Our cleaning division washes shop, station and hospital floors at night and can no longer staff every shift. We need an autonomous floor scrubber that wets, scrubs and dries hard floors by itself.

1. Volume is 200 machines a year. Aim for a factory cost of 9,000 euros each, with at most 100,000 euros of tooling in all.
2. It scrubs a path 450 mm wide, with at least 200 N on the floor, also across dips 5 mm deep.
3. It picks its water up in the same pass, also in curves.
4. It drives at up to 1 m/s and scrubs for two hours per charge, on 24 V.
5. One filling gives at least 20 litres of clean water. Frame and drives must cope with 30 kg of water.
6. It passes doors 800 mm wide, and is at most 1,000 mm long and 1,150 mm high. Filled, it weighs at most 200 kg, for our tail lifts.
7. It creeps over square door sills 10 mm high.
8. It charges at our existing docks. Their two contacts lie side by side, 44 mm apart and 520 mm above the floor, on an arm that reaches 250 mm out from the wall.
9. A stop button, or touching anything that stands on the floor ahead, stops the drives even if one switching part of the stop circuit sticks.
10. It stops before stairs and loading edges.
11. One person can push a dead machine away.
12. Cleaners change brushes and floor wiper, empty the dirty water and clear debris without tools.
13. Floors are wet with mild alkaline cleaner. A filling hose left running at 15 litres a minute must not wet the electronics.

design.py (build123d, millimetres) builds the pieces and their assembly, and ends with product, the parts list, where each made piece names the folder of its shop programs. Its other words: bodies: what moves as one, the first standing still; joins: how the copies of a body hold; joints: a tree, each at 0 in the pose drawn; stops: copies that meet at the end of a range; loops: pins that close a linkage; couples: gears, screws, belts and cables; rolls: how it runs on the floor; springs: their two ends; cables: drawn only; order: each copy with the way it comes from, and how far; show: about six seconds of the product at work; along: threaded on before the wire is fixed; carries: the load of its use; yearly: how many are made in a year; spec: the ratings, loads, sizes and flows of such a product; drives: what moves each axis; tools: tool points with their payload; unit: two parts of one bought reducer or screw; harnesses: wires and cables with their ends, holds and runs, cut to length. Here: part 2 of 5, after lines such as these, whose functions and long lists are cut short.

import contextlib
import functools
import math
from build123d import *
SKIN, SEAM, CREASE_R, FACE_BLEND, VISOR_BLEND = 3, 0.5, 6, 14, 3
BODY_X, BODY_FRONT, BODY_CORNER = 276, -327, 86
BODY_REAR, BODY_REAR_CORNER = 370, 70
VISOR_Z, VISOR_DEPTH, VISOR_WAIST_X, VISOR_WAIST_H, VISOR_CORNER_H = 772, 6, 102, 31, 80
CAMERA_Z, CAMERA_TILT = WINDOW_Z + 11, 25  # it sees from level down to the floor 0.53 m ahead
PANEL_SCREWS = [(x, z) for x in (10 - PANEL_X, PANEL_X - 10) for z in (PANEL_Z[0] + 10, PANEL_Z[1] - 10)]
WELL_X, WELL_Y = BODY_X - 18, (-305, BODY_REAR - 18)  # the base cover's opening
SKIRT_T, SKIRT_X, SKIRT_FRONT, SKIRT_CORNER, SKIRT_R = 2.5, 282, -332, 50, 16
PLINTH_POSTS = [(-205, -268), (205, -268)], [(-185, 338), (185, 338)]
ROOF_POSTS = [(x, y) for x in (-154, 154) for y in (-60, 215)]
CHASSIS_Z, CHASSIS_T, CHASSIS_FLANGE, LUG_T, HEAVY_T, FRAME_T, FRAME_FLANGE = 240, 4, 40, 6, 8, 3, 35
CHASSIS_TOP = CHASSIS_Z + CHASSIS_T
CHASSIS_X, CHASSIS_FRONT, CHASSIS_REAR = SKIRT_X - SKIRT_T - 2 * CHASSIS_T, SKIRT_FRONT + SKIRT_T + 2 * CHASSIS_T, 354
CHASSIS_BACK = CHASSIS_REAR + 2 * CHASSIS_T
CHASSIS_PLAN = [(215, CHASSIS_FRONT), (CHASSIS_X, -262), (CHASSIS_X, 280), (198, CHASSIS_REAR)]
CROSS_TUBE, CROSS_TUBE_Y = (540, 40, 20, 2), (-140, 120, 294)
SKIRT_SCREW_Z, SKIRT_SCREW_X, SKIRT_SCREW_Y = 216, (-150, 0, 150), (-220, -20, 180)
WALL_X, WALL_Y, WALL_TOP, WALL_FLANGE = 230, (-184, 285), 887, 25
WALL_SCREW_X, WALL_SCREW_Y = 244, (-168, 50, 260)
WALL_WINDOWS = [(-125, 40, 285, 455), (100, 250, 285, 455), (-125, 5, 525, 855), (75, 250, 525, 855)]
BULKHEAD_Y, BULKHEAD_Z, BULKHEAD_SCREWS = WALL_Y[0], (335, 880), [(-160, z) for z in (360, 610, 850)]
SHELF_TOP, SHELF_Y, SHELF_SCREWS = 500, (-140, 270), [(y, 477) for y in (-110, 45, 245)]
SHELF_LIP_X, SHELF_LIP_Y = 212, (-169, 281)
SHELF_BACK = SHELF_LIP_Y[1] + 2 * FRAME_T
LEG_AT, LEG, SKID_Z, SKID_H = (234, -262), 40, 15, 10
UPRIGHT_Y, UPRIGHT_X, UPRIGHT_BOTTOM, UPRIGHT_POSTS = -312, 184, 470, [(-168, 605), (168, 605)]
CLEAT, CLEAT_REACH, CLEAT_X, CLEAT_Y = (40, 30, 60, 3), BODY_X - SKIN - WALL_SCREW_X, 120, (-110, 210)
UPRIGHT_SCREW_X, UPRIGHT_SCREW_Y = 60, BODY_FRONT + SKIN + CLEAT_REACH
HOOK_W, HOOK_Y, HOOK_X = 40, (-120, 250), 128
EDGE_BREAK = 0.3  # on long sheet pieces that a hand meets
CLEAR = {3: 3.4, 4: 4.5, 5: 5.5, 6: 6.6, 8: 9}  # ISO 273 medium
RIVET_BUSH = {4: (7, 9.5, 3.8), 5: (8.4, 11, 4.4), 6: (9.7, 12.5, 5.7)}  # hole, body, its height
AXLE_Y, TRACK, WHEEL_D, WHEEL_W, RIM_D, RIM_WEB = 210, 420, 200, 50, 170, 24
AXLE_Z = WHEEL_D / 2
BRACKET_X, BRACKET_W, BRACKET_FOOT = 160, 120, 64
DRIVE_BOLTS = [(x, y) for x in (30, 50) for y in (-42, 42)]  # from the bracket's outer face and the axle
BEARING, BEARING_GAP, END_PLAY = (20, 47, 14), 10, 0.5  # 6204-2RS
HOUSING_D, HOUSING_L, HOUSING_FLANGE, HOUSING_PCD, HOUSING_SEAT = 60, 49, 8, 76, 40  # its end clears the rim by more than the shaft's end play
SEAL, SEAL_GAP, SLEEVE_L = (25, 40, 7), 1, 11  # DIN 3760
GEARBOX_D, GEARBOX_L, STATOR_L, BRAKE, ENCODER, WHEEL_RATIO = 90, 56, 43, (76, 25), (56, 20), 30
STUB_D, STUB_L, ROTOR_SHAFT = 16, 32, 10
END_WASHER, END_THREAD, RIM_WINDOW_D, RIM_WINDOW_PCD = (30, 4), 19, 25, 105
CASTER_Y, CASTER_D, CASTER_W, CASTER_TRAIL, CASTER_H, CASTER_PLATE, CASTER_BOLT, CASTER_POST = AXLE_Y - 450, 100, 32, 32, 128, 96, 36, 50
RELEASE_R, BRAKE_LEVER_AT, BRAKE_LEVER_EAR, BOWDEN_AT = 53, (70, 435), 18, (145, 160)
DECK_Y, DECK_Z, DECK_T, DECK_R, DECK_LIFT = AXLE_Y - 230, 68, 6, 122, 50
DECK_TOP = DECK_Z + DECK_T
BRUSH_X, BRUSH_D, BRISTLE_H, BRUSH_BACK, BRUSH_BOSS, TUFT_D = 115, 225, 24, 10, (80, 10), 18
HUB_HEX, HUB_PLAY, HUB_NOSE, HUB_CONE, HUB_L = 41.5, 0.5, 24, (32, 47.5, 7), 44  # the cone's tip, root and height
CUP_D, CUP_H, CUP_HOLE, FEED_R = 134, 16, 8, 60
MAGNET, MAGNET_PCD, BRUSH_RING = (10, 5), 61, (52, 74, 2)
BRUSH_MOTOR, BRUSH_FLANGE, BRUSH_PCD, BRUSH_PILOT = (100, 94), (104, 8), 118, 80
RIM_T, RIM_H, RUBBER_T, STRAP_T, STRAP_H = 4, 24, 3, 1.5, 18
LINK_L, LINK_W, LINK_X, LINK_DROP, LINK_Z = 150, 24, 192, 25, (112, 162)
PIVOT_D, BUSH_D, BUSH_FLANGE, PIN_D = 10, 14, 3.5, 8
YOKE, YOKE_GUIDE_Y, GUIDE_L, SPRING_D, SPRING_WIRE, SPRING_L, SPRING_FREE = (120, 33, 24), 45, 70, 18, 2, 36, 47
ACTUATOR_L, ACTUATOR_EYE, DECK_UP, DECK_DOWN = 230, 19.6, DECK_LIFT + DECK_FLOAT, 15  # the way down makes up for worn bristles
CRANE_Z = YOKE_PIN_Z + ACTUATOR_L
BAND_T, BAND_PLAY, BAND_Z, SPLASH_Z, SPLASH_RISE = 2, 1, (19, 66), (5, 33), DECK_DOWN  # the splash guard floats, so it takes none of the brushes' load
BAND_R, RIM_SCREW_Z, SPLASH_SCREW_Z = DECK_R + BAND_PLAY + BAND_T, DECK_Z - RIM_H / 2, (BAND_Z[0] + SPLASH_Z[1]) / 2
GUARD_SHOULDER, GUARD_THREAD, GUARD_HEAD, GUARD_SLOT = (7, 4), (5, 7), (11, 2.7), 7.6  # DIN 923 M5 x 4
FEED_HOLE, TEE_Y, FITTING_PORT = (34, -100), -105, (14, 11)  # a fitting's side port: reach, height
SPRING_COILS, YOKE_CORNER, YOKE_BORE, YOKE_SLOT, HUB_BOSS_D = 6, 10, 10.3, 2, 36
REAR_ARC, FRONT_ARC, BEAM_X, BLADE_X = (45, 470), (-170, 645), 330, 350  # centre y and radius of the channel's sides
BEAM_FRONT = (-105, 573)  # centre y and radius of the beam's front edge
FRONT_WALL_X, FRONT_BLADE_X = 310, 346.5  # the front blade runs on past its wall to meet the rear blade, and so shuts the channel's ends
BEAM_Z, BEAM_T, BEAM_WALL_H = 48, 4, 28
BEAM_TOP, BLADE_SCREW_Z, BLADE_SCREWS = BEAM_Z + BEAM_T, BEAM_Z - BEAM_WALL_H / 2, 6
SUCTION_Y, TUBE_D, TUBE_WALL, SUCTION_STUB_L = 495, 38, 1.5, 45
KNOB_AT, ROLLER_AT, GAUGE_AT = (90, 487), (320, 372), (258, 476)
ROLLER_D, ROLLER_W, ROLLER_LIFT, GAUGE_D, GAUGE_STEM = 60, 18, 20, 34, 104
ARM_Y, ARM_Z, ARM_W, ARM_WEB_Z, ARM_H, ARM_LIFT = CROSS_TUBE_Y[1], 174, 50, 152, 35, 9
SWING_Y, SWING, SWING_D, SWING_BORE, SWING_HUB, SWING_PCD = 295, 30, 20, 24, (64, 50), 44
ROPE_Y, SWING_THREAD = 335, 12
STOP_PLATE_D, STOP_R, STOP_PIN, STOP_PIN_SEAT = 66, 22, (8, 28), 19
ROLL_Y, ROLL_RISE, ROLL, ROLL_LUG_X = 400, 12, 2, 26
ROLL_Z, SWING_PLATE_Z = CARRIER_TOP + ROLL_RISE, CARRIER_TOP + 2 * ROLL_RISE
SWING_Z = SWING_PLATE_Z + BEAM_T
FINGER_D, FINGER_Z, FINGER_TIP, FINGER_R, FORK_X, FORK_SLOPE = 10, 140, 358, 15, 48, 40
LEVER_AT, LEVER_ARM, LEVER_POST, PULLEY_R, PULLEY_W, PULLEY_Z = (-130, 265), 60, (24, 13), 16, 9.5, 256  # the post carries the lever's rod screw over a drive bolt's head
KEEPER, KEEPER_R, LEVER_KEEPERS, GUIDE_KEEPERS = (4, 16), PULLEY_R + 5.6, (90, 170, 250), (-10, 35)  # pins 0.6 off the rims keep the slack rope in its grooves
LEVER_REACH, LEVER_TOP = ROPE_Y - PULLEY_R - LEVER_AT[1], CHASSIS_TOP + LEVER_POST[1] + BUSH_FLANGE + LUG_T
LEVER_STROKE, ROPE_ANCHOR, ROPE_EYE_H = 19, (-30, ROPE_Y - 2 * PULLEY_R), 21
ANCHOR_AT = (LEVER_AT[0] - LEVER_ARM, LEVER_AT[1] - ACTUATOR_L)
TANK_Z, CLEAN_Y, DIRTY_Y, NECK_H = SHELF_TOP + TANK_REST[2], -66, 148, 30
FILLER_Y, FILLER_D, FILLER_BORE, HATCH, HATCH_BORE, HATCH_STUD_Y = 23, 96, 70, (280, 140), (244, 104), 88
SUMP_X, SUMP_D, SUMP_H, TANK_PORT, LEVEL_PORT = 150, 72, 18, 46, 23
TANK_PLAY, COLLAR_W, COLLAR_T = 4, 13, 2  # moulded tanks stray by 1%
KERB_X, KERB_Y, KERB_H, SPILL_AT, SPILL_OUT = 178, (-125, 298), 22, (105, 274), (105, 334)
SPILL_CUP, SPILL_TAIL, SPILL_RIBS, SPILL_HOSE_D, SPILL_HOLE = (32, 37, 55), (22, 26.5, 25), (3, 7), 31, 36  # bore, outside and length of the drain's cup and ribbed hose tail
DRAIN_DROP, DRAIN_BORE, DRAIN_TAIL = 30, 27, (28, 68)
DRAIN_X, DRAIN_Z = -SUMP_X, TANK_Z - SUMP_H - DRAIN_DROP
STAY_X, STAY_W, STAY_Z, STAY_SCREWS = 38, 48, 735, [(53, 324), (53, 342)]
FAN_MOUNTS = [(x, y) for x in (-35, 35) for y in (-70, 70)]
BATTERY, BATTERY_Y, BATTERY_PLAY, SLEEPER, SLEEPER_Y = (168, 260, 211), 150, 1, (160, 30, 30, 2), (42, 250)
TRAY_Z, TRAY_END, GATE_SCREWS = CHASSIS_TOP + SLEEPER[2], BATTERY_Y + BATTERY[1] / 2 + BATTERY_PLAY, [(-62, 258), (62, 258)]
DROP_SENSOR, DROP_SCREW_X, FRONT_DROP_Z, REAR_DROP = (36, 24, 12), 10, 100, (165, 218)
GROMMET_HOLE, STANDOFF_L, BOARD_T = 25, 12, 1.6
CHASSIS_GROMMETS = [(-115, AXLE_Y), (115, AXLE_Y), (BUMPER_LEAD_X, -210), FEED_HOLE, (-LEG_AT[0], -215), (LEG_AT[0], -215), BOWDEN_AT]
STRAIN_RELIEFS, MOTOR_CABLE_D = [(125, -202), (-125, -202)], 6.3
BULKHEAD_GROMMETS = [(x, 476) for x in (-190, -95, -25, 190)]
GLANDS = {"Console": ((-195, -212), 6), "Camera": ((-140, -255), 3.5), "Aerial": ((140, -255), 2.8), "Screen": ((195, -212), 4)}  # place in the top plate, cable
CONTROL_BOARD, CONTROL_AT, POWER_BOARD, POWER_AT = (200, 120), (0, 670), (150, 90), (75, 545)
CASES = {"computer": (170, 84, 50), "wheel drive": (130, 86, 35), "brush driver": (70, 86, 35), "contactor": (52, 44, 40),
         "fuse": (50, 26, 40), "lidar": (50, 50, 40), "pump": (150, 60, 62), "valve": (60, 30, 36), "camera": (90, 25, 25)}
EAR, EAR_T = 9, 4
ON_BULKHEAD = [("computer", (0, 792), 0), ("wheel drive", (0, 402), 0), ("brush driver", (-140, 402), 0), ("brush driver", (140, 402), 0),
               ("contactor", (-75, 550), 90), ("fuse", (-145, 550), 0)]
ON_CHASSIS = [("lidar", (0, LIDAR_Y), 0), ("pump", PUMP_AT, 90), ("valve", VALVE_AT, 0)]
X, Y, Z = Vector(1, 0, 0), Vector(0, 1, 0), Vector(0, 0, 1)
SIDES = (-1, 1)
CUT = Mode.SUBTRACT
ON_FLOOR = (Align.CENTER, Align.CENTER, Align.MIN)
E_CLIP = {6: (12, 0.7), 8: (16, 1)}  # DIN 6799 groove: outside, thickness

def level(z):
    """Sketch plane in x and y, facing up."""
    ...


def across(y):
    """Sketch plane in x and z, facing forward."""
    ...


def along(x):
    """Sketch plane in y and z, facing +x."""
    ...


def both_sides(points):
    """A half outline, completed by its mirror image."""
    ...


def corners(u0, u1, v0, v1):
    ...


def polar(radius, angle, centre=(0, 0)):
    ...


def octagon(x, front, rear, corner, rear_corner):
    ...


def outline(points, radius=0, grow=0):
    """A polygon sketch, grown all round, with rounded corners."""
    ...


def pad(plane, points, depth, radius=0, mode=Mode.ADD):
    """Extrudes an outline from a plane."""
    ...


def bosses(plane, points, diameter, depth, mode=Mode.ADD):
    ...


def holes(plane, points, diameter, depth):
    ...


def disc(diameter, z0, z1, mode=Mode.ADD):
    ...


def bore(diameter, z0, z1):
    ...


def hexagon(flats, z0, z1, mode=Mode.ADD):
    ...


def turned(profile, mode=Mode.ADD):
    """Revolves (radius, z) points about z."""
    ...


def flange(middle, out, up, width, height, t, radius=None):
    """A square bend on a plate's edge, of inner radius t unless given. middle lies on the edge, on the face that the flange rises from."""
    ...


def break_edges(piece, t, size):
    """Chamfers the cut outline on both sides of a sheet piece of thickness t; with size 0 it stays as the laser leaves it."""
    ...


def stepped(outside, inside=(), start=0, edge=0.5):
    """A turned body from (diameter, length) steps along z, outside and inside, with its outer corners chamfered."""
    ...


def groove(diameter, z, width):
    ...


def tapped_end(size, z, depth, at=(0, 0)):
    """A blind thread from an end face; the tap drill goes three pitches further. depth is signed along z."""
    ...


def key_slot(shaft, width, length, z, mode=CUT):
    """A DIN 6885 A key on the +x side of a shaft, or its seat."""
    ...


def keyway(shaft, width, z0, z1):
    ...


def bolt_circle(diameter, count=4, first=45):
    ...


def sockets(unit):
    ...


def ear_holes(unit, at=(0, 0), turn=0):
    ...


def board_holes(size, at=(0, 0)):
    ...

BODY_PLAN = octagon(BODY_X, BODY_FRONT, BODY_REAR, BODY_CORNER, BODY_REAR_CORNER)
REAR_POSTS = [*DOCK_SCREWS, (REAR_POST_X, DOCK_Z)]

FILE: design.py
def make_skin_cleat():
    reach, height, length, wall = CLEAT
    with BuildPart() as cleat:
        pad(along(-length / 2), [(0, 0), (reach, 0), (reach, wall), (wall, wall), (wall, height), (0, height)], length)
        holes(level(0), [(0, CLEAT_REACH)], 6, wall)
    return cleat.part


def hook_section():
    reach = BODY_X - SKIN - WELL_X + 0.3
    return [(0, 3), (reach, 3), (reach, -9), (reach + 1.5, -12), (reach + 3, -12), (reach + 3, 6), (3, 6), (3, 36), (0, 36)]


def make_skin_hook():
    with BuildPart() as hook:
        pad(along(-HOOK_W / 2), hook_section(), HOOK_W)
    return hook.part


# ---------------------------------------------------------------- Frame

WALL_SCREWS = [(s * WALL_SCREW_X, y) for s in SIDES for y in WALL_SCREW_Y]
CHASSIS_BOLTS = {s: [(s * (BRACKET_X + x), AXLE_Y + y) for x, y in DRIVE_BOLTS] for s in SIDES}
HATCH_STUDS = [(0, DIRTY_Y + s * HATCH_STUD_Y) for s in SIDES]
FAN_STUDS = [(SUMP_X + x, DIRTY_Y + y) for x, y in FAN_MOUNTS]
INNER_X = WALL_X - 3 * FRAME_T
BUSH_HOLE = {size: hole for size, (hole, _, _) in RIVET_BUSH.items()}
ROOF_BUSHES = [*ROOF_POSTS, *[(s * CLEAT_X, BODY_REAR - SKIN - CLEAT_REACH) for s in SIDES]]
UPRIGHT_BUSHES = [(s * x, UPRIGHT_SCREW_Y) for s in SIDES for x in (UPRIGHT_SCREW_X, CLEAT_X)]
BULKHEAD_EARS = [p for unit in ON_BULKHEAD for p in ear_holes(*unit)]
DROP_SCREWS = both_sides([(DROP_SCREW_X, 0)])
BRAKE_LEVER_SCREWS = both_sides([(BRAKE_LEVER_EAR, -32)])


def make_chassis():
    under = level(CHASSIS_Z)
    front, side_a, side_b, rear = CHASSIS_PLAN
    with BuildPart() as chassis:
        pad(under, both_sides(CHASSIS_PLAN), CHASSIS_T)
        flange((0, CHASSIS_FRONT, CHASSIS_Z), -Y, -Z, 2 * front[0], CHASSIS_FLANGE, CHASSIS_T)
        flange((0, CHASSIS_REAR, CHASSIS_Z), Y, -Z, 2 * rear[0], CHASSIS_FLANGE, CHASSIS_T)
        for s in SIDES:
            flange((s * CHASSIS_X, (side_a[1] + side_b[1]) / 2, CHASSIS_Z), X * s, -Z, side_b[1] - side_a[1], CHASSIS_FLANGE, CHASSIS_T)
            holes(under, CHASSIS_BOLTS[s], CLEAR[8], CHASSIS_T)
        holes(along(-400), [(y, SKIRT_SCREW_Z) for y in SKIRT_SCREW_Y], BUSH_HOLE[5], 800)
        holes(across(SKIRT_FRONT), [(x, SKIRT_SCREW_Z) for x in SKIRT_SCREW_X], BUSH_HOLE[5], -10)
        holes(under, CHASSIS_GROMMETS + STRAIN_RELIEFS, GROMMET_HOLE, CHASSIS_T)
        holes(under, [SPILL_OUT], SPILL_HOLE, CHASSIS_T)
        holes(under, [p for unit in ON_CHASSIS for p in ear_holes(*unit)], 4, CHASSIS_T)
        holes(under, PLINTH_POSTS[0] + PLINTH_POSTS[1], BUSH_HOLE[5], CHASSIS_T)
        holes(under, WALL_SCREWS, BUSH_HOLE[6], CHASSIS_T)
        holes(under, [LEVER_AT, ANCHOR_AT], CLEAR[8], CHASSIS_T)
        holes(across(CHASSIS_BACK), [(x + u, z) for x, z in both_sides([REAR_DROP]) for u, _ in DROP_SCREWS], 4, CHASSIS_T)
        pad(under, corners(-22, 62, DECK_Y - 24, DECK_Y + 26), CHASSIS_T, 12, CUT)  # deck actuator
        pad(under, corners(-2 * PULLEY_R - 6, 10, ROPE_Y - 7, ROPE_Y + 7), CHASSIS_T, 2, CUT)  # rope pulley
    return chassis.part


def make_box_tube(length, w, h, wall):
    with BuildPart() as tube:
        with BuildSketch(Plane.YZ):
            RectangleRounded(w, h, 2 * wall)
            RectangleRounded(w - 2 * wall, h - 2 * wall, wall, mode=CUT)
        extrude(amount=length / 2, both=True)
    return tube.part


def make_caster_post():
    with BuildPart() as post:
        with BuildSketch():
            RectangleRounded(CASTER_POST, CASTER_POST, 2 * FRAME_T)
            RectangleRounded(CASTER_POST - 2 * FRAME_T, CASTER_POST - 2 * FRAME_T, FRAME_T, mode=CUT)
        extrude(amount=CHASSIS_Z - CASTER_H - HEAVY_T)
    return post.part


CASTER_BOLTS = corners(-CASTER_BOLT, CASTER_BOLT, -CASTER_BOLT, CASTER_BOLT)


def make_caster_foot():
    with BuildPart() as foot:
        with BuildSketch():
            RectangleRounded(CASTER_PLATE, CASTER_PLATE, 8)
            Circle(10, mode=CUT)
            with Locations(*CASTER_BOLTS):
                Circle(4, mode=CUT)
        extrude(amount=HEAVY_T)
    return foot.part


def make_caster_gusset():
    """Ties the post to the front flange and the first cross tube."""
    front, rear, foot = CHASSIS_FRONT - CASTER_Y, CROSS_TUBE_Y[0] - CROSS_TUBE[1] / 2 - CASTER_Y, CASTER_H + 20 - CHASSIS_Z
    with BuildPart() as gusset:
        pad(along(-CHASSIS_T / 2), [(front, 0), (front - CHASSIS_T, -CHASSIS_T), (front - CHASSIS_T, -35), (-20, foot), (20, foot), (rear, -CROSS_TUBE[2]), (rear, 0)], CHASSIS_T)
    return gusset.part


LEG_L = CHASSIS_Z - SKID_Z - SKID_H
LEG_SCREWS = [(x, FRONT_DROP_Z - SKID_Z - SKID_H) for x, _ in DROP_SCREWS]


def make_corner_leg():
    """Carries a drop sensor, and a skid that meets the floor if the robot is pushed over."""
    with BuildPart() as leg:
        with BuildSketch():
            RectangleRounded(LEG, LEG, 2 * FRAME_T)
            RectangleRounded(LEG - 2 * FRAME_T, LEG - 2 * FRAME_T, FRAME_T, mode=CUT)
        extrude(amount=LEG_L)
        holes(across(-LEG / 2), LEG_SCREWS, 4, -FRAME_T)
    return leg.part


def make_skid():
    with BuildPart() as skid:
        with BuildSketch():
            RectangleRounded(LEG, LEG, 2 * FRAME_T)
        extrude(amount=-SKID_H)
        chamfer(skid.edges().group_by(Axis.Z)[0], 5)
        with BuildSketch():
            RectangleRounded(LEG - 2 * FRAME_T + 0.1, LEG - 2 * FRAME_T + 0.1, FRAME_T + 1)
            Rectangle(LEG - 12, LEG - 12, mode=CUT)
        extrude(amount=20)
    return skid.part


def make_centring_fork():
    """Its V takes the squeegee's finger as the arm rises, and holds the lifted beam straight."""
    lift, slope = math.radians(ARM_LIFT), math.radians(FORK_SLOPE)
    lifted = ARM_Z + (FINGER_Z - ARM_Z) / math.cos(lift) + (CHASSIS_BACK + LUG_T - ARM_Y) * math.tan(lift)
    apex = lifted + (FINGER_D / 2 + 0.5) / math.cos(slope)
    mouth = apex - FORK_X * math.tan(slope)
    with BuildPart() as fork:
        pad(across(CHASSIS_BACK), [(0, apex), *both_sides([(FORK_X, mouth), (FORK_X + 10, mouth), (FORK_X, CHASSIS_Z - 12)])], -LUG_T, 3)
    return fork.part


def make_link_hanger():
    pins = [(0, z + LINK_DROP - CHASSIS_Z) for z in LINK_Z]
    with BuildPart() as hanger:
        pad(along(-LUG_T / 2), [(-60, 0), (-14, pins[0][1] - 14), (14, pins[0][1] - 14), (14, -32), (0, -24), (0, 0)], LUG_T, 2)
        holes(along(-LUG_T / 2), pins, 8, LUG_T)
    return hanger.part


def make_arm_hanger():
    drop = ARM_Z - CHASSIS_Z + CROSS_TUBE[2]
    with BuildPart() as hanger:
        pad(along(-LUG_T / 2), corners(-16, 16, drop - 16, 0), LUG_T, 2)
        holes(along(-LUG_T / 2), [(0, drop)], PIVOT_D + 0.2, LUG_T)
    return hanger.part


def make_actuator_crane():
    top = CRANE_Z - CHASSIS_TOP
    with BuildPart() as crane:
        pad(along(-LUG_T / 2), [(-130, 0), (-32, 0), (-26, top - 12), (13, top - 12), (13, top + 13), (-50, top + 18)], LUG_T, 3)
        holes(along(-LUG_T / 2), [(0, top)], PIN_D + 0.2, LUG_T)
    return crane.part


def make_pulley_lug():
    height = PULLEY_Z - CHASSIS_TOP
    with BuildPart() as lug:
        pad(across(0), [(-30, 0), (34, 0), (27, height + 19), (-10, height + 19)], LUG_T, 2)
        holes(across(0), [polar(KEEPER_R, a, (0, height)) for a in GUIDE_KEEPERS], KEEPER[0], LUG_T)
        holes(across(0), [(0, height)], 8, LUG_T)
    return lug.part


def make_rope_lug():
    with BuildPart() as lug:
        pad(across(LUG_T / 2), both_sides([(15, 0), (9, ROPE_EYE_H + 10)]), LUG_T, 2)
        holes(across(LUG_T / 2), [(0, ROPE_EYE_H)], 9, LUG_T)
    return lug.part


def make_battery_tray():
    """Open to the rear, where a flange turns down for the gate."""
    x, y = (side / 2 + BATTERY_PLAY - FRAME_T for side in BATTERY[:2])
    with BuildPart() as tray:
        pad(level(0), octagon(x, -y, y - FRAME_T, 10, 10), FRAME_T)
        for s in SIDES:
            flange((s * x, -FRAME_T / 2, FRAME_T), X * s, Z, 2 * y - FRAME_T - 20, 25, FRAME_T)
        flange((0, -y, FRAME_T), -Y, Z, 2 * x - 20, 25, FRAME_T)
        flange((0, y - FRAME_T, 0), Y, -Z, 2 * x - 20, 27, FRAME_T)
        pad(level(0), corners(30 - x, x - 30, 50 - y, y - 50), FRAME_T, 10, CUT)
        holes(across(y + FRAME_T), [(u, z - TRAY_Z) for u, z in GATE_SCREWS], BUSH_HOLE[5], FRAME_T)
    return tray.part


def make_battery_gate():
    with BuildPart() as gate:
        pad(across(TRAY_END), corners(-75, 75, CHASSIS_TOP + 4, TRAY_Z + 45), -FRAME_T, 6)
        holes(across(TRAY_END), GATE_SCREWS, CLEAR[5], -FRAME_T)
    return gate.part


@functools.cache
def side_wall():
    low, high, middle, length = CHASSIS_TOP + 2 * FRAME_T, WALL_TOP - 2 * FRAME_T, sum(WALL_Y) / 2, WALL_Y[1] - WALL_Y[0]
    with BuildPart() as wall:
        pad(along(WALL_X), corners(*WALL_Y, low, high), -FRAME_T)
        flange((WALL_X, middle, low), -Z, X, length, WALL_FLANGE, FRAME_T)
        flange((WALL_X, middle, high), Z, X, length, WALL_FLANGE, FRAME_T)
        for window in WALL_WINDOWS:
            pad(along(WALL_X), corners(*window), -FRAME_T, 20, CUT)
        holes(along(WALL_X), BULKHEAD_SCREWS + SHELF_SCREWS, 7, -FRAME_T)
        holes(level(CHASSIS_TOP), [(WALL_SCREW_X, y) for y in WALL_SCREW_Y], 7, FRAME_T)
        holes(level(WALL_TOP), [(WALL_SCREW_X, y) for y in WALL_SCREW_Y + CLEAT_Y], BUSH_HOLE[5], -FRAME_T)
    return wall.part


def make_left_wall():
    plain = side_wall()
    with BuildPart() as wall:
        add(plain)
        holes(along(WALL_X), [(BRAKE_LEVER_AT[0] + u, BRAKE_LEVER_AT[1] + v) for u, v in BRAKE_LEVER_SCREWS], BUSH_HOLE[4], -FRAME_T)
    return wall.part


def make_right_wall():
    plain = side_wall()
    with BuildPart() as wall:
        mirror(plain, about=Plane.YZ)
    return wall.part


BOARD_POSTS = board_holes(CONTROL_BOARD, CONTROL_AT) + board_holes(POWER_BOARD, POWER_AT)


def make_bulkhead():
    face = across(BULKHEAD_Y)
    with BuildPart() as bulkhead:
        pad(face, corners(-INNER_X, INNER_X, *BULKHEAD_Z), -FRAME_T)
        for s in SIDES:
            flange((s * INNER_X, BULKHEAD_Y + FRAME_T, sum(BULKHEAD_Z) / 2), X * s, Y, BULKHEAD_Z[1] - BULKHEAD_Z[0], FRAME_FLANGE, FRAME_T)
        holes(along(-WALL_X), BULKHEAD_SCREWS, BUSH_HOLE[6], 2 * WALL_X)
        holes(face, BULKHEAD_GROMMETS, GROMMET_HOLE, -FRAME_T)
        holes(face, BULKHEAD_EARS, BUSH_HOLE[4], -FRAME_T)
        holes(face, BOARD_POSTS, 4.2, -FRAME_T)
        holes(face, UPRIGHT_POSTS, BUSH_HOLE[5], -FRAME_T)
    return bulkhead.part


def make_shelf():
    """Its sides turn down to the walls; its ends turn up, and carry the tanks across the span with the rib."""
    top = level(SHELF_TOP)
    with BuildPart() as shelf:
        pad(top, both_sides([(SHELF_LIP_X, SHELF_LIP_Y[0]), (INNER_X, SHELF_Y[0]), (INNER_X, SHELF_Y[1]), (SHELF_LIP_X, SHELF_LIP_Y[1])]), -FRAME_T)
        for s, y in zip(SIDES, SHELF_LIP_Y):
            flange((s * INNER_X, sum(SHELF_Y) / 2, SHELF_TOP - FRAME_T), X * s, -Z, SHELF_Y[1] - SHELF_Y[0], FRAME_FLANGE, FRAME_T)
            flange((0, y, SHELF_TOP), Y * s, Z, 2 * SHELF_LIP_X, FRAME_FLANGE, FRAME_T)
        holes(along(-WALL_X), SHELF_SCREWS, BUSH_HOLE[6], 2 * WALL_X)
        holes(across(SHELF_BACK), REAR_POSTS, BUSH_HOLE[5], FRAME_T)
        holes(top, [(SUMP_X, CLEAN_Y), (SUMP_X, DIRTY_Y), (DRAIN_X, DIRTY_Y)], SUMP_D + 2 * TANK_PLAY, -FRAME_T)
        pad(top, corners(DRAIN_X - 24, DRAIN_X + 24, DIRTY_Y, DIRTY_Y + DRAIN_TAIL[1] + 8), -FRAME_T, 6, CUT)  # the drain elbow goes down through here
        holes(top, FAN_STUDS, CLEAR[6], -FRAME_T)
    return shelf.part


def make_shelf_rib():
    with BuildPart() as rib:
        pad(across(FRAME_T / 2), both_sides([(INNER_X, 0), (INNER_X, 15), (INNER_X - 60, FRAME_FLANGE)]), FRAME_T)
    return rib.part


def neck_outline(neck, grow):
    """Round a tank's neck, which is (x, y, width, depth, corner radius)."""
    with BuildSketch(mode=Mode.PRIVATE) as sketch:
        with Locations(neck[:2]):
            if neck[2] == neck[3]:
                Circle(neck[2] / 2 + grow)
            else:
                RectangleRounded(neck[2] + 2 * grow, neck[3] + 2 * grow, neck[4] + grow)
    return sketch.sketch


def make_top_plate():
    under = level(WALL_TOP)
    with BuildPart() as plate:
        extrude(under * outline(BODY_PLAN, 10, -18), amount=FRAME_T)
        for y, neck in ((CLEAN_Y, CLEAN_NECK), (DIRTY_Y, DIRTY_NECK)):
            extrude(Pos(0, y, WALL_TOP) * neck_outline(neck, TANK_PLAY), amount=FRAME_T, mode=CUT)
        holes(under, [SPILL_AT], SPILL_CUP[0], FRAME_T)
        holes(under, [spot for spot, _ in GLANDS.values()], GROMMET_HOLE + 0.5, FRAME_T)
        holes(under, ROOF_BUSHES, BUSH_HOLE[5], FRAME_T)
        holes(under, [(s * WALL_SCREW_X, y) for s in SIDES for y in WALL_SCREW_Y + CLEAT_Y], CLEAR[5], FRAME_T)
        holes(under, UPRIGHT_BUSHES + STAY_SCREWS, CLEAR[5], FRAME_T)
        holes(under, HATCH_STUDS, 8, FRAME_T)
    return plate.part


def make_spill_kerb():
    """Two of these, welded tight to the top plate, make a tray of 2.3 litres round the tanks' necks."""
    plan = corners(-KERB_X, KERB_X, *KERB_Y)
    with BuildPart() as kerb:
        extrude(outline(plan, 2 * FRAME_T) - outline(plan, FRAME_T, -FRAME_T), amount=KERB_H / 2, both=True)
        split(bisect_by=Plane.YZ)
    return kerb.part


def make_spill_stub():
    """The tray's drain. Its cup sets 75 mm of head on the hose tail, so it passes 17 L/min even without the hose's draw."""
    (mouth, cup, depth), (throat, tail, length) = SPILL_CUP, SPILL_TAIL
    with BuildPart() as stub:
        stepped([(cup, depth), (tail, length)], [(mouth, depth - FRAME_T), (throat, length + FRAME_T)])
        for k in range(1, SPILL_RIBS[0] + 1):
            groove(tail - 2, depth + length - k * SPILL_RIBS[1], 4)
    return stub.part


def make_neck_collar(neck):
    """Seals the tray to a neck, on which it is stretched."""
    with BuildPart() as collar:
        extrude(neck_outline(neck, COLLAR_W) - neck_outline(neck, -0.5), amount=COLLAR_T)
    return collar.part


def make_sensor_upright():
    face, top = across(UPRIGHT_Y), WALL_TOP - 2 * FRAME_T
    length, width, _ = CASES["camera"]
    with BuildPart() as upright:
        pad(face, corners(-UPRIGHT_X, UPRIGHT_X, UPRIGHT_BOTTOM, top), -FRAME_T)
        flange((0, UPRIGHT_Y + FRAME_T, top), Z, Y, 2 * UPRIGHT_X, FRAME_FLANGE - 5, FRAME_T)
        for window in ((515, 680), (VISOR_Z - 12, 850)):
            pad(face, corners(-145, 145, *window), -FRAME_T, 15, CUT)
        pad(face, corners(-length / 2 - 1, length / 2 + 1, CAMERA_Z - width / 2 - 5.5, CAMERA_Z + width / 2 + 5.5), -FRAME_T, 2, CUT)
        holes(face, ear_holes("camera", (0, CAMERA_Z)), BUSH_HOLE[4], -FRAME_T)
        holes(face, PANEL_SCREWS, 7.1, -FRAME_T)
        holes(face, UPRIGHT_POSTS, CLEAR[5], -FRAME_T)
        holes(level(WALL_TOP), UPRIGHT_BUSHES, BUSH_HOLE[5], -FRAME_T)
    return upright.part


# ---------------------------------------------------------------- Wheel drives and caster; z runs outward along the axle

def make_drive_bracket():
    rise = CHASSIS_Z - AXLE_Z
    half = BRACKET_W / 2
    with BuildPart() as bracket:
        pad(level(0), [(-50, -35), (-25, -half), (rise - 2.5 * HEAVY_T, -half), (rise - 2.5 * HEAVY_T, half), (-25, half), (-50, 35)], -HEAVY_T)
        flange((rise - 2.5 * HEAVY_T, 0, 0), X, Z, BRACKET_W, BRACKET_FOOT, HEAVY_T, 1.5 * HEAVY_T)
        bore(BEARING[1] + 0.3, -HEAVY_T, 0)
        holes(level(0), bolt_circle(HOUSING_PCD), CLEAR[6], -HEAVY_T)
        holes(along(rise), [(y, x) for x, y in DRIVE_BOLTS], 8, -HEAVY_T)
    return bracket.part


def make_bearing_housing():
    with BuildPart() as housing:
        stepped([(GEARBOX_D + 2, HOUSING_FLANGE), (HOUSING_D, HOUSING_L - HOUSING_FLANGE)], [(BEARING[1], HOUSING_SEAT), (SEAL[1], HOUSING_L - HOUSING_SEAT)])
        holes(level(0), bolt_circle(HOUSING_PCD), CLEAR[6], HOUSING_FLANGE)
    return housing.part


INNER_BEARING = HOUSING_SEAT - 2 * BEARING[2] - BEARING_GAP
RIM_WINDOWS = bolt_circle(RIM_WINDOW_PCD, 8, 22.5)
WHEEL_SEAT = HOUSING_SEAT + SLEEVE_L
MOTOR_KEY_Z, WHEEL_KEY_Z = INNER_BEARING - STUB_L / 2 - 2, WHEEL_SEAT + RIM_WEB / 2 - 1


def make_wheel_shaft():
    d, _, width = BEARING
    with BuildPart() as shaft:
        stepped([(STUB_D - 0.02, STUB_L), (d + 0.01, width), (d + 6, BEARING_GAP), (d + 0.01, width), (d - 0.03, SLEEVE_L + RIM_WEB - 1)], start=INNER_BEARING - STUB_L)
        tapped_end(8, WHEEL_SEAT + RIM_WEB - 1, -END_THREAD)
        key_slot(STUB_D, 5, 20, MOTOR_KEY_Z)
        key_slot(d, 6, 18, WHEEL_KEY_Z)
    return shaft.part


def make_seal_sleeve():
    with BuildPart() as sleeve:
        stepped([(SEAL[0], SLEEVE_L)], [(BEARING[0], SLEEVE_L)])
    return sleeve.part


def make_wheel_rim():
    with BuildPart() as rim:
        stepped([(RIM_D, WHEEL_W)], [(RIM_D - 16, WHEEL_W - RIM_WEB), (BEARING[0], RIM_WEB)], RIM_WEB - WHEEL_W)
        keyway(BEARING[0], 6, 0, RIM_WEB)
        holes(level(0), RIM_WINDOWS, RIM_WINDOW_D, RIM_WEB)
    return rim.part


def make_tyre():
    with BuildPart() as tyre:
        disc(WHEEL_D, RIM_WEB - WHEEL_W, RIM_WEB)
        fillet(tyre.edges().filter_by(GeomType.CIRCLE), 6)
        bore(RIM_D, RIM_WEB - WHEEL_W, RIM_WEB)
    return tyre.part


def make_end_washer():
    with BuildPart() as washer:
        disc(END_WASHER[0], 0, END_WASHER[1])
        bore(8.5, 0, END_WASHER[1])
    return washer.part


def make_wheel_gearbox():
    with BuildPart() as case:
        stepped([(GEARBOX_D, GEARBOX_L), (BEARING[1] - 0.04, HEAVY_T + INNER_BEARING - END_PLAY)], [(ROTOR_SHAFT + 0.1, 10), (70.1, 30), (36.1, GEARBOX_L - 40), (40, HEAVY_T + INNER_BEARING - END_PLAY)], -GEARBOX_L)
        holes(level(0), bolt_circle(HOUSING_PCD), 6, -14)
    return case.part


def make_planet_carrier():
    with BuildPart() as carrier:
        stepped([(70, 29.8), (36, GEARBOX_L - 35.9)], start=10.1 - GEARBOX_L)
        bore(ROTOR_SHAFT + 0.2, 10 - GEARBOX_L, 26 - GEARBOX_L)
        bore(STUB_D, -26, 4)
        keyway(STUB_D, 5, -26, 4)
    return carrier.part


def make_wheel_stator():
    with BuildPart() as stator:
        stepped([(GEARBOX_D, STATOR_L)], [(ROTOR_SHAFT + 0.1, 6), (57, STATOR_L - 6)], -STATOR_L)
        bosses(along(GEARBOX_D / 2 - 3), [(0, -14)], 18, 13)
    return stator.part


def make_wheel_rotor():
    tail = 6.1 + BRAKE[1] + ENCODER[1] / 2
    with BuildPart() as rotor:
        stepped([(ROTOR_SHAFT, tail), (56, STATOR_L - 6.2), (ROTOR_SHAFT, 25.6)], start=6.1 - STATOR_L - tail)
    return rotor.part


def make_wheel_brake():
    with BuildPart() as brake:
        stepped([BRAKE], [(ROTOR_SHAFT + 0.1, BRAKE[1])], -BRAKE[1])
        bosses(along(-BRAKE[0] / 2 + 2), [(0, -BRAKE[1] / 2)], 8, -22)  # hand release
        holes(level(0), [(-RELEASE_R, 0)], 2, -BRAKE[1])
    return brake.part


BOWDEN_SEAT = (14, -64, 10)


def make_brake_lever_base():
    """Its pivot is the origin; with two stop pegs, the sheath's seat and the switch."""
    with BuildPart() as base:
        pad(level(0), corners(-25, 25, BOWDEN_SEAT[1], 28), EAR_T, 5)
        stepped([(20, 3), (8, 8.2), (14, 2)], start=EAR_T, edge=0)
        bosses(level(EAR_T), [(9, -19), (-19, 9)], 6, 10)
        pad(level(EAR_T), corners(9, 19, BOWDEN_SEAT[1], BOWDEN_SEAT[1] + 14), 11)
        pad(level(EAR_T), corners(-10, 10, 17, 28), 10)
        holes(level(0), BRAKE_LEVER_SCREWS, CLEAR[4], EAR_T)
        sockets("brake lever base")
    return base.part


def make_brake_handle():
    low, high = EAR_T + 3.1, EAR_T + 11.1
    with BuildPart() as handle:
        disc(28, low, high)
        pad(level(low), corners(-6, 6, -85, 0), high - low, 5)
        bosses(level(high), [(0, -79)], 12, 10)
        bore(8.1, low, high)
    return handle.part


def make_wheel_encoder():
    with BuildPart() as encoder:
        stepped([ENCODER], start=-ENCODER[1], edge=2)
        bore(ROTOR_SHAFT + 0.1, -ENCODER[1] / 2 - 1, 0)
    return encoder.part


def make_caster_plate():
    with BuildPart() as plate:
        with BuildSketch():
            RectangleRounded(CASTER_PLATE, CASTER_PLATE, 8)
        extrude(amount=-4)
        holes(level(0), CASTER_BOLTS, CLEAR[8], -4)
        stepped([(30, 4), (20, 8.2), (62, 8)], start=-24.2)
    return plate.part

def make_caster_fork():
    axle = (CASTER_TRAIL, CASTER_D / 2 - CASTER_H)
    with BuildPart() as fork:
        disc(62, -20.1, -12.1)
        bore(20.1, -21, -12)
        for x in (-CASTER_W / 2 - 4.2, CASTER_W / 2 + 0.2):
            pad(along(x), [(-22, -20), (axle[0] - 10, axle[1] - 10), (axle[0] + 12, axle[1] - 10), (axle[0] + 12, axle[1] + 10), (22, -20)], 4)
        bosses(along(-CASTER_W / 2 - 7), [axle], 12, CASTER_W + 14)
    return fork.part


def make_caster_wheel(diameter, width, axle):
    with BuildPart() as wheel:
        Cylinder(diameter / 2, width)
        fillet(wheel.edges().filter_by(GeomType.CIRCLE), width / 6)
        Hole(axle / 2 + 0.05)
    return wheel.part


# ---------------------------------------------------------------- Brush deck

BRUSH_BOLTS = [(s * BRUSH_X + x, y) for s in SIDES for x, y in bolt_circle(BRUSH_PCD)]
NOZZLES = [(s * (BRUSH_X - FEED_R), 0) for s in SIDES]


def make_deck_plate():
    with BuildPart() as deck:
        with BuildSketch():
            SlotCenterToCenter(2 * BRUSH_X, 2 * DECK_R)
            with GridLocations(2 * BRUSH_X, 0, 2, 1):
                Circle(BRUSH_PILOT / 2 + 0.15, mode=CUT)
        extrude(amount=DECK_T)
        holes(level(0), [*BRUSH_BOLTS, *NOZZLES, (0, TEE_Y - DECK_Y)], 6, DECK_T)
        holes(level(0), [(0, -YOKE_GUIDE_Y), (0, YOKE_GUIDE_Y)], 8, DECK_T)
    return deck.part


def splash_screws(radius, z):
    """Screw places round one half of the deck, facing outward."""
    round_end = [Plane((*polar(radius, a, (BRUSH_X, 0)), z), x_dir=Z, z_dir=polar(1, a)) for a in (-60, 0, 60)]
    return round_end + [Plane((40, s * radius, z), x_dir=Z, z_dir=Y * s) for s in SIDES]


def deck_band(radius, thickness, z0, z1, hole, hole_z):
    """A strip rolled round one end of the deck; radius is its outside."""
    with BuildSketch(level(z0), mode=Mode.PRIVATE) as plan:
        SlotCenterToCenter(2 * BRUSH_X, 2 * radius)
        SlotCenterToCenter(2 * BRUSH_X, 2 * (radius - thickness), mode=CUT)
        split(bisect_by=along(0.5))
    extrude(plan.sketch, amount=z1 - z0, dir=Z)
    for screw in splash_screws(radius + 1, hole_z):
        holes(screw, [(0, 0)], hole, -thickness - 2)


def make_deck_rim():
    with BuildPart() as rim:
        deck_band(DECK_R, RIM_T, DECK_Z - RIM_H, DECK_Z, GUARD_THREAD[0], RIM_SCREW_Z)
    return rim.part


def make_splash_band():
    """Carries the rubber skirt. It hangs by upright slots on shoulder screws, and rides up on them as the bristles wear."""
    with BuildPart() as band:
        deck_band(BAND_R, BAND_T, *BAND_Z, 4, SPLASH_SCREW_Z)
        with BuildSketch(*splash_screws(BAND_R + 1, RIM_SCREW_Z - SPLASH_RISE / 2)):
            SlotOverall(SPLASH_RISE + GUARD_SHOULDER[0], GUARD_SLOT)
        extrude(amount=-BAND_T - 2, mode=CUT)
    return band.part


def make_splash_skirt():
    with BuildPart() as skirt:
        deck_band(BAND_R + RUBBER_T, RUBBER_T, *SPLASH_Z, CLEAR[4], SPLASH_SCREW_Z)
    return skirt.part


def make_splash_strap(edge=EDGE_BREAK):
    with BuildPart() as strap:
        deck_band(BAND_R + RUBBER_T + STRAP_T, STRAP_T, BAND_Z[0], SPLASH_Z[1], CLEAR[4], SPLASH_SCREW_Z)
        break_edges(strap, STRAP_T, edge)
    return strap.part


def make_guard_screw():
    top = GUARD_SHOULDER[1] + GUARD_HEAD[1]
    with BuildPart() as screw:
        stepped([GUARD_THREAD, GUARD_SHOULDER, GUARD_HEAD], start=-GUARD_THREAD[1], edge=0)
        pad(level(top), corners(-6, 6, -0.6, 0.6), -1.3, mode=CUT)
    return screw.part


def make_deck_lug():
    pins = [(0, z - DECK_TOP) for z in LINK_Z]
    with BuildPart() as lug:
        pad(along(-LUG_T / 2), both_sides([(32, 0), (12, pins[1][1] + 12)]), LUG_T, 2)
        holes(along(-LUG_T / 2), pins, 8, LUG_T)
    return lug.part


def make_deck_link():
    with BuildPart() as link:
        with BuildSketch():
            SlotCenterToCenter(LINK_L, LINK_W)
            with GridLocations(LINK_L, 0, 2, 1):
                Circle(BUSH_D / 2, mode=CUT)
        extrude(amount=LUG_T)
    return link.part


def make_link_bush():
    with BuildPart() as bush:
        stepped([(20, BUSH_FLANGE), (BUSH_D + 0.1, LUG_T)], [(PIVOT_D + 0.2, BUSH_FLANGE + LUG_T)], edge=0.3)
    return bush.part


def make_brush_motor():
    with BuildPart() as motor:
        stepped([(BRUSH_PILOT, DECK_T), (BRUSH_MOTOR[0] - 10, BRUSH_FLANGE[1] + 36), (BRUSH_MOTOR[0], BRUSH_MOTOR[1] - BRUSH_FLANGE[1] - 36)], start=-DECK_T, edge=1)
        with BuildSketch():
            RectangleRounded(BRUSH_FLANGE[0], BRUSH_FLANGE[0], 10)
        extrude(amount=BRUSH_FLANGE[1])
        bore(24.1, -DECK_T, 20)
        bore(40.2, 19.9, 30.1)
        holes(level(0), bolt_circle(BRUSH_PCD), CLEAR[6], BRUSH_FLANGE[1])
        bosses(across(-40), [(0, 26)], 16, 14)
    return motor.part


BRUSH_TOP = BRISTLE_H + BRUSH_BACK + BRUSH_BOSS[1]
HUB_Z = BRUSH_TOP - HUB_NOSE
BRUSH_KEY_Z, HUB_SCREW_Z = HUB_Z + HUB_L - 15, HUB_L - 6
HUB_MAGNETS = bolt_circle(MAGNET_PCD, 3, 30)


def make_brush_shaft():
    end, shoulder = HUB_Z + HUB_L - STUB_L, HUB_Z + HUB_L
    with BuildPart() as shaft:
        stepped([(STUB_D - 0.02, shoulder - end), (24, DECK_TOP + 20 - shoulder), (40, 10)], start=end - DECK_TOP)
        key_slot(STUB_D, 5, 20, BRUSH_KEY_Z - DECK_TOP)
    return shaft.part


def make_brush_hub():
    """The cone finds a brush that lies 5 aside. The hexagon bears over 17 of the socket's 20: under 8 MPa at 9 N m, even on three corners."""
    tip, root, height = HUB_CONE
    with BuildPart() as hub:
        stepped([(root, HUB_NOSE), (76, MAGNET[1]), (HUB_BOSS_D, HUB_L - HUB_NOSE - MAGNET[1])], [(STUB_D, HUB_L)])
        turned([(tip / 2, 0), (root, 0), (root, height), (root / 2, height)], CUT)
        with BuildSketch():
            Circle(30)
            RegularPolygon(HUB_HEX / 2, 6, major_radius=False, mode=CUT)
        extrude(amount=HUB_NOSE, mode=CUT)
        keyway(STUB_D, 5, 0, HUB_L)
        holes(level(HUB_NOSE), HUB_MAGNETS, MAGNET[0] + 0.2, MAGNET[1])
        holes(across(0), [(0, HUB_SCREW_Z)], 5, 20)
    return hub.part


def make_disc_brush():
    """Water falls into the cup on its back, and through holes inside the bristles. The outer tufts flare to meet the other brush's."""
    back = BRISTLE_H + BRUSH_BACK
    flare = Vector(BRUSH_X - BRUSH_D / 2 - 0.05, 0, -BRISTLE_H)
    with BuildPart() as brush:
        stepped([(BRUSH_D, BRUSH_BACK), BRUSH_BOSS], start=BRISTLE_H)
        hexagon(HUB_HEX + HUB_PLAY, BRISTLE_H, BRUSH_TOP, CUT)
        turned(corners(BRUSH_RING[0] / 2, BRUSH_RING[1] / 2, BRUSH_TOP - BRUSH_RING[2], BRUSH_TOP), CUT)
        turned(corners(CUP_D / 2, CUP_D / 2 + 3, back, back + CUP_H))
        holes(level(back), bolt_circle(CUP_D - CUP_HOLE - 1, 8), CUP_HOLE, -BRUSH_BACK)
        bosses(level(0), bolt_circle(BRUSH_D - 60, 24), TUFT_D, BRISTLE_H)
        with BuildSketch(Plane(((BRUSH_D - TUFT_D) / 2 - 1, 0, BRISTLE_H)), mode=Mode.PRIVATE) as root:
            Circle(TUFT_D / 2)
        tuft = extrude(root.sketch, amount=(flare + X).length, dir=(flare + X).normalized(), mode=Mode.PRIVATE)
        with PolarLocations(0, 30):
            add(tuft)
    return brush.part


YOKE_POCKET = (ACTUATOR_EYE + 1.4, 34, 6)


def make_lift_yoke():
    length, width, height = YOKE
    with BuildPart() as yoke:
        with BuildSketch():
            RectangleRounded(width, length, YOKE_CORNER)
            RectangleRounded(*YOKE_POCKET, mode=CUT)
            with Locations((0, -YOKE_GUIDE_Y)):
                Circle(YOKE_BORE / 2, mode=CUT)
            with Locations((0, YOKE_GUIDE_Y)):  # a slot takes up the guides' pitch and lean
                SlotCenterToCenter(YOKE_SLOT, YOKE_BORE, rotation=90, mode=CUT)
        extrude(amount=height)
        holes(along(-width / 2), [(0, height / 2)], PIN_D, width)
    return yoke.part


def make_deck_spring():
    with BuildPart() as spring:
        disc(SPRING_D, 0, SPRING_L)
        bore(SPRING_D - 2 * SPRING_WIRE, 0, SPRING_L)
    return spring.part


def clip_pin(diameter, grip, head):
    """A headed pin from z = 0 with an E-clip groove beyond its grip."""
    stepped([head, (diameter - 0.05, grip + 4)], start=-head[1])
    groove(diameter - 2, grip, E_CLIP[diameter - 2][1] + 0.05)


CLEVIS_GRIP, ARM_GRIP, ROLLER_GRIP = YOKE[1] + 0.8, ARM_W + 8 + 2 * LUG_T + 0.8, ROLLER_W + 0.3


def make_clevis_pin():
    with BuildPart() as pin:
        clip_pin(PIN_D, CLEVIS_GRIP, (13, 3))
    return pin.part


def make_actuator_case():
    """The rear eye is the origin, and the rod runs toward -z."""
    with BuildPart() as case:
        pad(level(-48), corners(-18, 58, -20, 20), 34, 12)
        pad(along(-ACTUATOR_EYE / 2), corners(-10, 10, -24, 10), ACTUATOR_EYE, 9)
        disc(30, -150, -48)
        bosses(level(-48), [(38, 0)], 36, -72)
        bore(20.1, -150, DECK_UP - 76)
        holes(along(-20), [(0, 0)], PIN_D + 0.05, 40)
        sockets("actuator case")
    return case.part


def make_actuator_rod():
    with BuildPart() as rod:
        disc(20, -ACTUATOR_L - 10, -76)
        for s in SIDES:
            pad(along(s * ACTUATOR_EYE / 2), corners(-10, 10, -ACTUATOR_L - 10, -ACTUATOR_L + 20), s, mode=CUT)
        holes(along(-20), [(0, -ACTUATOR_L)], PIN_D + 0.05, 40)
    return rod.part


def make_nozzle():
    """A push-in elbow; its jet makes the two brushes share the water evenly."""
    reach, height = FITTING_PORT
    with BuildPart() as nozzle:
        hexagon(12, 0, height + 6)
        disc(6, -DECK_T, 0)
        bosses(across(0), [(0, height)], 10, reach)
        bore(1.2, -DECK_T, height)
        holes(across(2), [(0, height)], 4, reach + 2)
    return nozzle.part


def make_hose_tee():
    reach, height = FITTING_PORT
    with BuildPart() as tee:
        hexagon(12, 0, height + reach)
        disc(6, -DECK_T, 0)
        bosses(along(-reach), [(0, height)], 10, 2 * reach)
        bore(3.5, height, height + reach)
        holes(along(-reach), [(0, height)], 4, 2 * reach)
    return tee.part


# ---------------------------------------------------------------- Squeegee

def half_angle(arc, x):
    return math.degrees(math.asin(x / arc[1]))


def blade_screws(arc, radius):
    """Screw places along one side of the beam, facing away from the channel."""
    wall_x, way = (BEAM_X, 1) if arc == REAR_ARC else (FRONT_WALL_X, -1)
    span = half_angle(arc, wall_x - 14)
    angles = [90 - span + 2 * span * k / (BLADE_SCREWS - 1) for k in range(BLADE_SCREWS)]
    return [Plane((*polar(radius, a, (0, arc[0])), BLADE_SCREW_Z), z_dir=polar(way, a)) for a in angles]


def beam_band(arc, near, far, x, z0, z1, hole):
    """A rolled strip between two offsets from a side of the channel."""
    span, radii = half_angle(arc, x), (arc[1] + near, arc[1] + far)
    start = Plane((0, arc[0], 0), x_dir=polar(1, 90 - span), z_dir=polar(1, -span))
    revolve(start * outline(corners(*radii, z0, z1)), Axis((0, arc[0], 0), Z), 2 * span)
    for screw in blade_screws(arc, radii[1]):
        holes(screw.offset(1), [(0, 0)], hole, -abs(far - near) - 2)


def make_rear_channel_wall(edge=EDGE_BREAK):
    with BuildPart() as wall:
        beam_band(REAR_ARC, 0, RIM_T, BEAM_X, BEAM_Z - BEAM_WALL_H, BEAM_Z, 4)
        break_edges(wall, RIM_T, edge)
    return wall.part


def make_front_channel_wall(edge=EDGE_BREAK):
    with BuildPart() as wall:
        beam_band(FRONT_ARC, 0, -RIM_T, FRONT_WALL_X, BEAM_Z - BEAM_WALL_H, BEAM_Z, 4)
        break_edges(wall, RIM_T, edge)
    return wall.part


BLADE_FACE, STRAP_FACE = RIM_T + RUBBER_T, RIM_T + RUBBER_T + STRAP_T
STRAP_Z = (BLADE_SCREW_Z - STRAP_H / 2, BLADE_SCREW_Z + STRAP_H / 2)


def make_rear_blade():
    with BuildPart() as blade:
        beam_band(REAR_ARC, RIM_T, BLADE_FACE, BLADE_X - 5, 0, BEAM_Z, CLEAR[4])
    return blade.part


def make_front_blade():
    with BuildPart() as blade:
        beam_band(FRONT_ARC, -RIM_T, -BLADE_FACE, FRONT_BLADE_X, 0, BEAM_Z, CLEAR[4])
        for angle in range(62, 119, 8):  # air notches
            notch = Plane(polar(FRONT_ARC[1], angle, (0, FRONT_ARC[0])), x_dir=Z, z_dir=polar(1, angle))
            pad(notch, corners(-8, 8, -3, 3), -10, 2, CUT)
    return blade.part


def make_rear_strap(edge=EDGE_BREAK):
    with BuildPart() as strap:
        beam_band(REAR_ARC, BLADE_FACE, STRAP_FACE, BEAM_X, *STRAP_Z, CLEAR[4])
        break_edges(strap, STRAP_T, edge)
    return strap.part


def make_front_strap(edge=EDGE_BREAK):
    with BuildPart() as strap:
        beam_band(FRONT_ARC, -BLADE_FACE, -STRAP_FACE, BEAM_X, *STRAP_Z, CLEAR[4])
        break_edges(strap, STRAP_T, edge)
    return strap.part


def make_squeegee_beam(edge=EDGE_BREAK):
    with BuildPart() as beam:
        with BuildSketch(level(BEAM_Z)) as plan:
            with Locations((0, REAR_ARC[0])):
                Circle(REAR_ARC[1] + BLADE_FACE)
            with Locations((0, BEAM_FRONT[0])):
                Circle(BEAM_FRONT[1], mode=CUT)
            with Locations((0, ROLLER_AT[1])):  # the front corners end inside the rollers' round ears
                Rectangle(2 * BEAM_X + 4, REAR_ARC[1], align=(Align.CENTER, Align.MIN), mode=Mode.INTERSECT)
            with Locations(*both_sides([ROLLER_AT])):
                Circle(14)
            fillet(plan.vertices().sort_by_distance((0, ROLLER_AT[1]))[:2], BEAM_T / 2)
            with Locations(*both_sides([(GAUGE_AT[0], GAUGE_AT[1] - 20)])):
                SlotCenterToCenter(40, 28, rotation=90)
            with Locations((0, SUCTION_Y)):
                Circle(TUBE_D / 2 - TUBE_WALL, mode=CUT)
        extrude(amount=BEAM_T)
        holes(level(BEAM_Z), both_sides([KNOB_AT, GAUGE_AT]), 8.4, BEAM_T)
        break_edges(beam, BEAM_T, edge)
    return beam.part


def make_suction_stub():
    with BuildPart() as stub:
        disc(TUBE_D, 0, SUCTION_STUB_L)
        bore(TUBE_D - 2 * TUBE_WALL, 0, SUCTION_STUB_L)
    return stub.part


def make_roller_stud():
    with BuildPart() as stud:
        clip_pin(PIVOT_D, ROLLER_GRIP, (15, ROLLER_LIFT))
    return stud.part


def make_end_roller():
    with BuildPart() as roller:
        stepped([(ROLLER_D, ROLLER_W)], start=0, edge=3)
        bore(PIVOT_D + 0.1, 0, ROLLER_W)
    return roller.part


def make_gauge_fork():
    """The stem caster that sets the blades' deflection."""
    with BuildPart() as fork:
        pad(across(10), both_sides([(9.7, 41), (9.7, 10), (7.2, 10), (7.2, 37)]), 20)
        bosses(along(-9.7), [(0, GAUGE_D / 2)], 6, 19.4)
        disc(8, 41, GAUGE_STEM)
    return fork.part


def make_squeegee_carrier():
    x, y = KNOB_AT[0], KNOB_AT[1] - ROLL_Y
    with BuildPart() as carrier:
        with BuildSketch():
            add(outline(both_sides([(ROLL_LUG_X + 6, -ARM_W / 2 - 3), (x + 22, y - 22), (x + 22, y + 18), (x - 22, y + 18), (40, y - 26)]), 8))
            with Locations((-x, y + 15), (x, y + 15)):  # open slots let the beam break away
                SlotCenterToCenter(30, CLEAR[8], rotation=90, mode=CUT)
        extrude(amount=BEAM_T)
    return carrier.part


def make_roll_lug():
    """Stands on the carrier. The beam rolls with the floor until a top corner meets the swing plate."""
    roll, r = math.radians(ROLL), 1
    top = (ROLL_RISE - r - (ROLL_LUG_X - r) * math.sin(roll)) / math.cos(roll) + r
    with BuildPart() as lug:
        pad(across(LUG_T / 2), corners(-ROLL_LUG_X, ROLL_LUG_X, -ROLL_RISE, top), LUG_T, r)
        holes(across(LUG_T / 2), [(0, 0)], BUSH_D, LUG_T)
    return lug.part


def make_roll_cheek():
    with BuildPart() as cheek:
        pad(across(LUG_T / 2), both_sides([(10, -11), (22, ROLL_RISE)]), LUG_T, 2)
        holes(across(LUG_T / 2), [(0, 0)], PIVOT_D + 0.2, LUG_T)
    return cheek.part


def make_swing_plate():
    with BuildPart() as plate:
        pad(level(0), corners(-SWING_HUB[0] / 2, SWING_HUB[0] / 2, -SWING_HUB[0] / 2, ROLL_Y - SWING_Y + 42), BEAM_T, 14)
        bore(END_WASHER[0] + 1, 0, BEAM_T)
        holes(level(0), bolt_circle(SWING_PCD), CLEAR[5], BEAM_T)
        holes(level(0), [(0, ROLL_Y - SWING_Y)], FINGER_D + 0.3, BEAM_T)
    return plate.part


FINGER_PATH = [(0, ROLL_Y, SWING_PLATE_Z), (0, ROLL_Y, FINGER_Z), (0, FINGER_TIP, FINGER_Z)]


def make_centring_finger():
    with BuildPart() as finger:
        with BuildLine():
            FilletPolyline(*FINGER_PATH, radius=FINGER_R)
        with BuildSketch(Plane(FINGER_PATH[0])):
            Circle(FINGER_D / 2)
        sweep()
    return finger.part


def make_swing_hub():
    with BuildPart() as hub:
        stepped([SWING_HUB], [(SWING_BORE, SWING_HUB[1])])
        for spot in bolt_circle(SWING_PCD):
            tapped_end(5, 0, SWING_THREAD, spot)
        holes(level(SWING_HUB[1]), [(0, STOP_R)], STOP_PIN[0], -STOP_PIN_SEAT - 2)
        with Locations((0, STOP_R, SWING_HUB[1] - STOP_PIN_SEAT - 4.4)):
            Cone(0, STOP_PIN[0] / 2, 2.4, align=ON_FLOOR, mode=CUT)
    return hub.part


def make_swing_bush():
    with BuildPart() as bush:
        stepped([(END_WASHER[0], 2), (SWING_BORE + 0.1, 16)], [(SWING_D + 0.1, 18)], -2, 0.3)
    return bush.part


POST_L, STOP_PLATE_Z = ARM_WEB_Z - SWING_Z + 2, SWING_Z + SWING_HUB[1] + 2 + END_PLAY


def make_swing_post():
    journal = SWING_HUB[1] + 4 + END_PLAY + LUG_T
    with BuildPart() as post:
        stepped([(SWING_D - 0.1, journal), (34, POST_L - journal), (16, FRAME_T - 0.5)])
        tapped_end(8, 0, END_THREAD)
    return post.part


def make_stop_plate():
    with BuildPart() as plate:
        with BuildSketch():
            Circle(STOP_PLATE_D / 2)
            Circle(SWING_D / 2 + 0.1, mode=CUT)
            SlotArc(Edge.make_circle(STOP_R, start_angle=90 - SWING, end_angle=90 + SWING), STOP_PIN[0] + 0.6, mode=CUT)
        extrude(amount=LUG_T)
    return plate.part


def make_squeegee_arm():
    x, front, rear = ARM_W / 2 - 2 * FRAME_T, -16, ROPE_Y - ARM_Y + 15
    with BuildPart() as arm:
        pad(level(0), corners(-x, x, front, rear), FRAME_T)
        for s in SIDES:
            flange((s * x, (front + rear) / 2, FRAME_T), X * s, Z, rear - front, ARM_H - FRAME_T, FRAME_T)
        holes(along(-ARM_W), [(0, ARM_Z - ARM_WEB_Z)], BUSH_D, 2 * ARM_W)
        holes(level(0), [(0, SWING_Y - ARM_Y)], 16.3, FRAME_T)
        holes(level(0), [(0, ROPE_Y - ARM_Y)], CLEAR[6], FRAME_T)
    return arm.part


def make_arm_pin():
    with BuildPart() as pin:
        clip_pin(PIVOT_D, ARM_GRIP, (15, 3))
    return pin.part


def make_lift_lever():
    with BuildPart() as lever:
        extrude(outline([(0, 0), (0, LEVER_REACH), (-LEVER_ARM, 0)], 13, 13), amount=LUG_T)
        bosses(level(0), [(0, LEVER_REACH)], 2 * KEEPER_R + 12, LUG_T)
        holes(level(0), [polar(KEEPER_R, a, (0, LEVER_REACH)) for a in LEVER_KEEPERS], KEEPER[0], LUG_T)
        bore(BUSH_D, 0, LUG_T)
        holes(level(0), [(0, LEVER_REACH)], 8, LUG_T)
        holes(level(0), [(-LEVER_ARM, 0)], 6, LUG_T)
    return lever.part


def make_lever_post():
    with BuildPart() as post:
        stepped([LEVER_POST])
        bore(8, 0, LEVER_POST[1])
    return post.part


ANCHOR_POST = (LEVER_POST[0], LEVER_TOP - CHASSIS_TOP)


def make_anchor_post():
    with BuildPart() as post:
        stepped([ANCHOR_POST])
        bore(6, 0, ANCHOR_POST[1])
    return post.part


def make_rope_pulley():
    with BuildPart() as pulley:
        stepped([(2 * PULLEY_R + 6, PULLEY_W)], [(PIVOT_D + 0.1, PULLEY_W)], edge=0.3)
        groove(2 * PULLEY_R - 2, PULLEY_W / 2 - 1.5, 3)
    return pulley.part
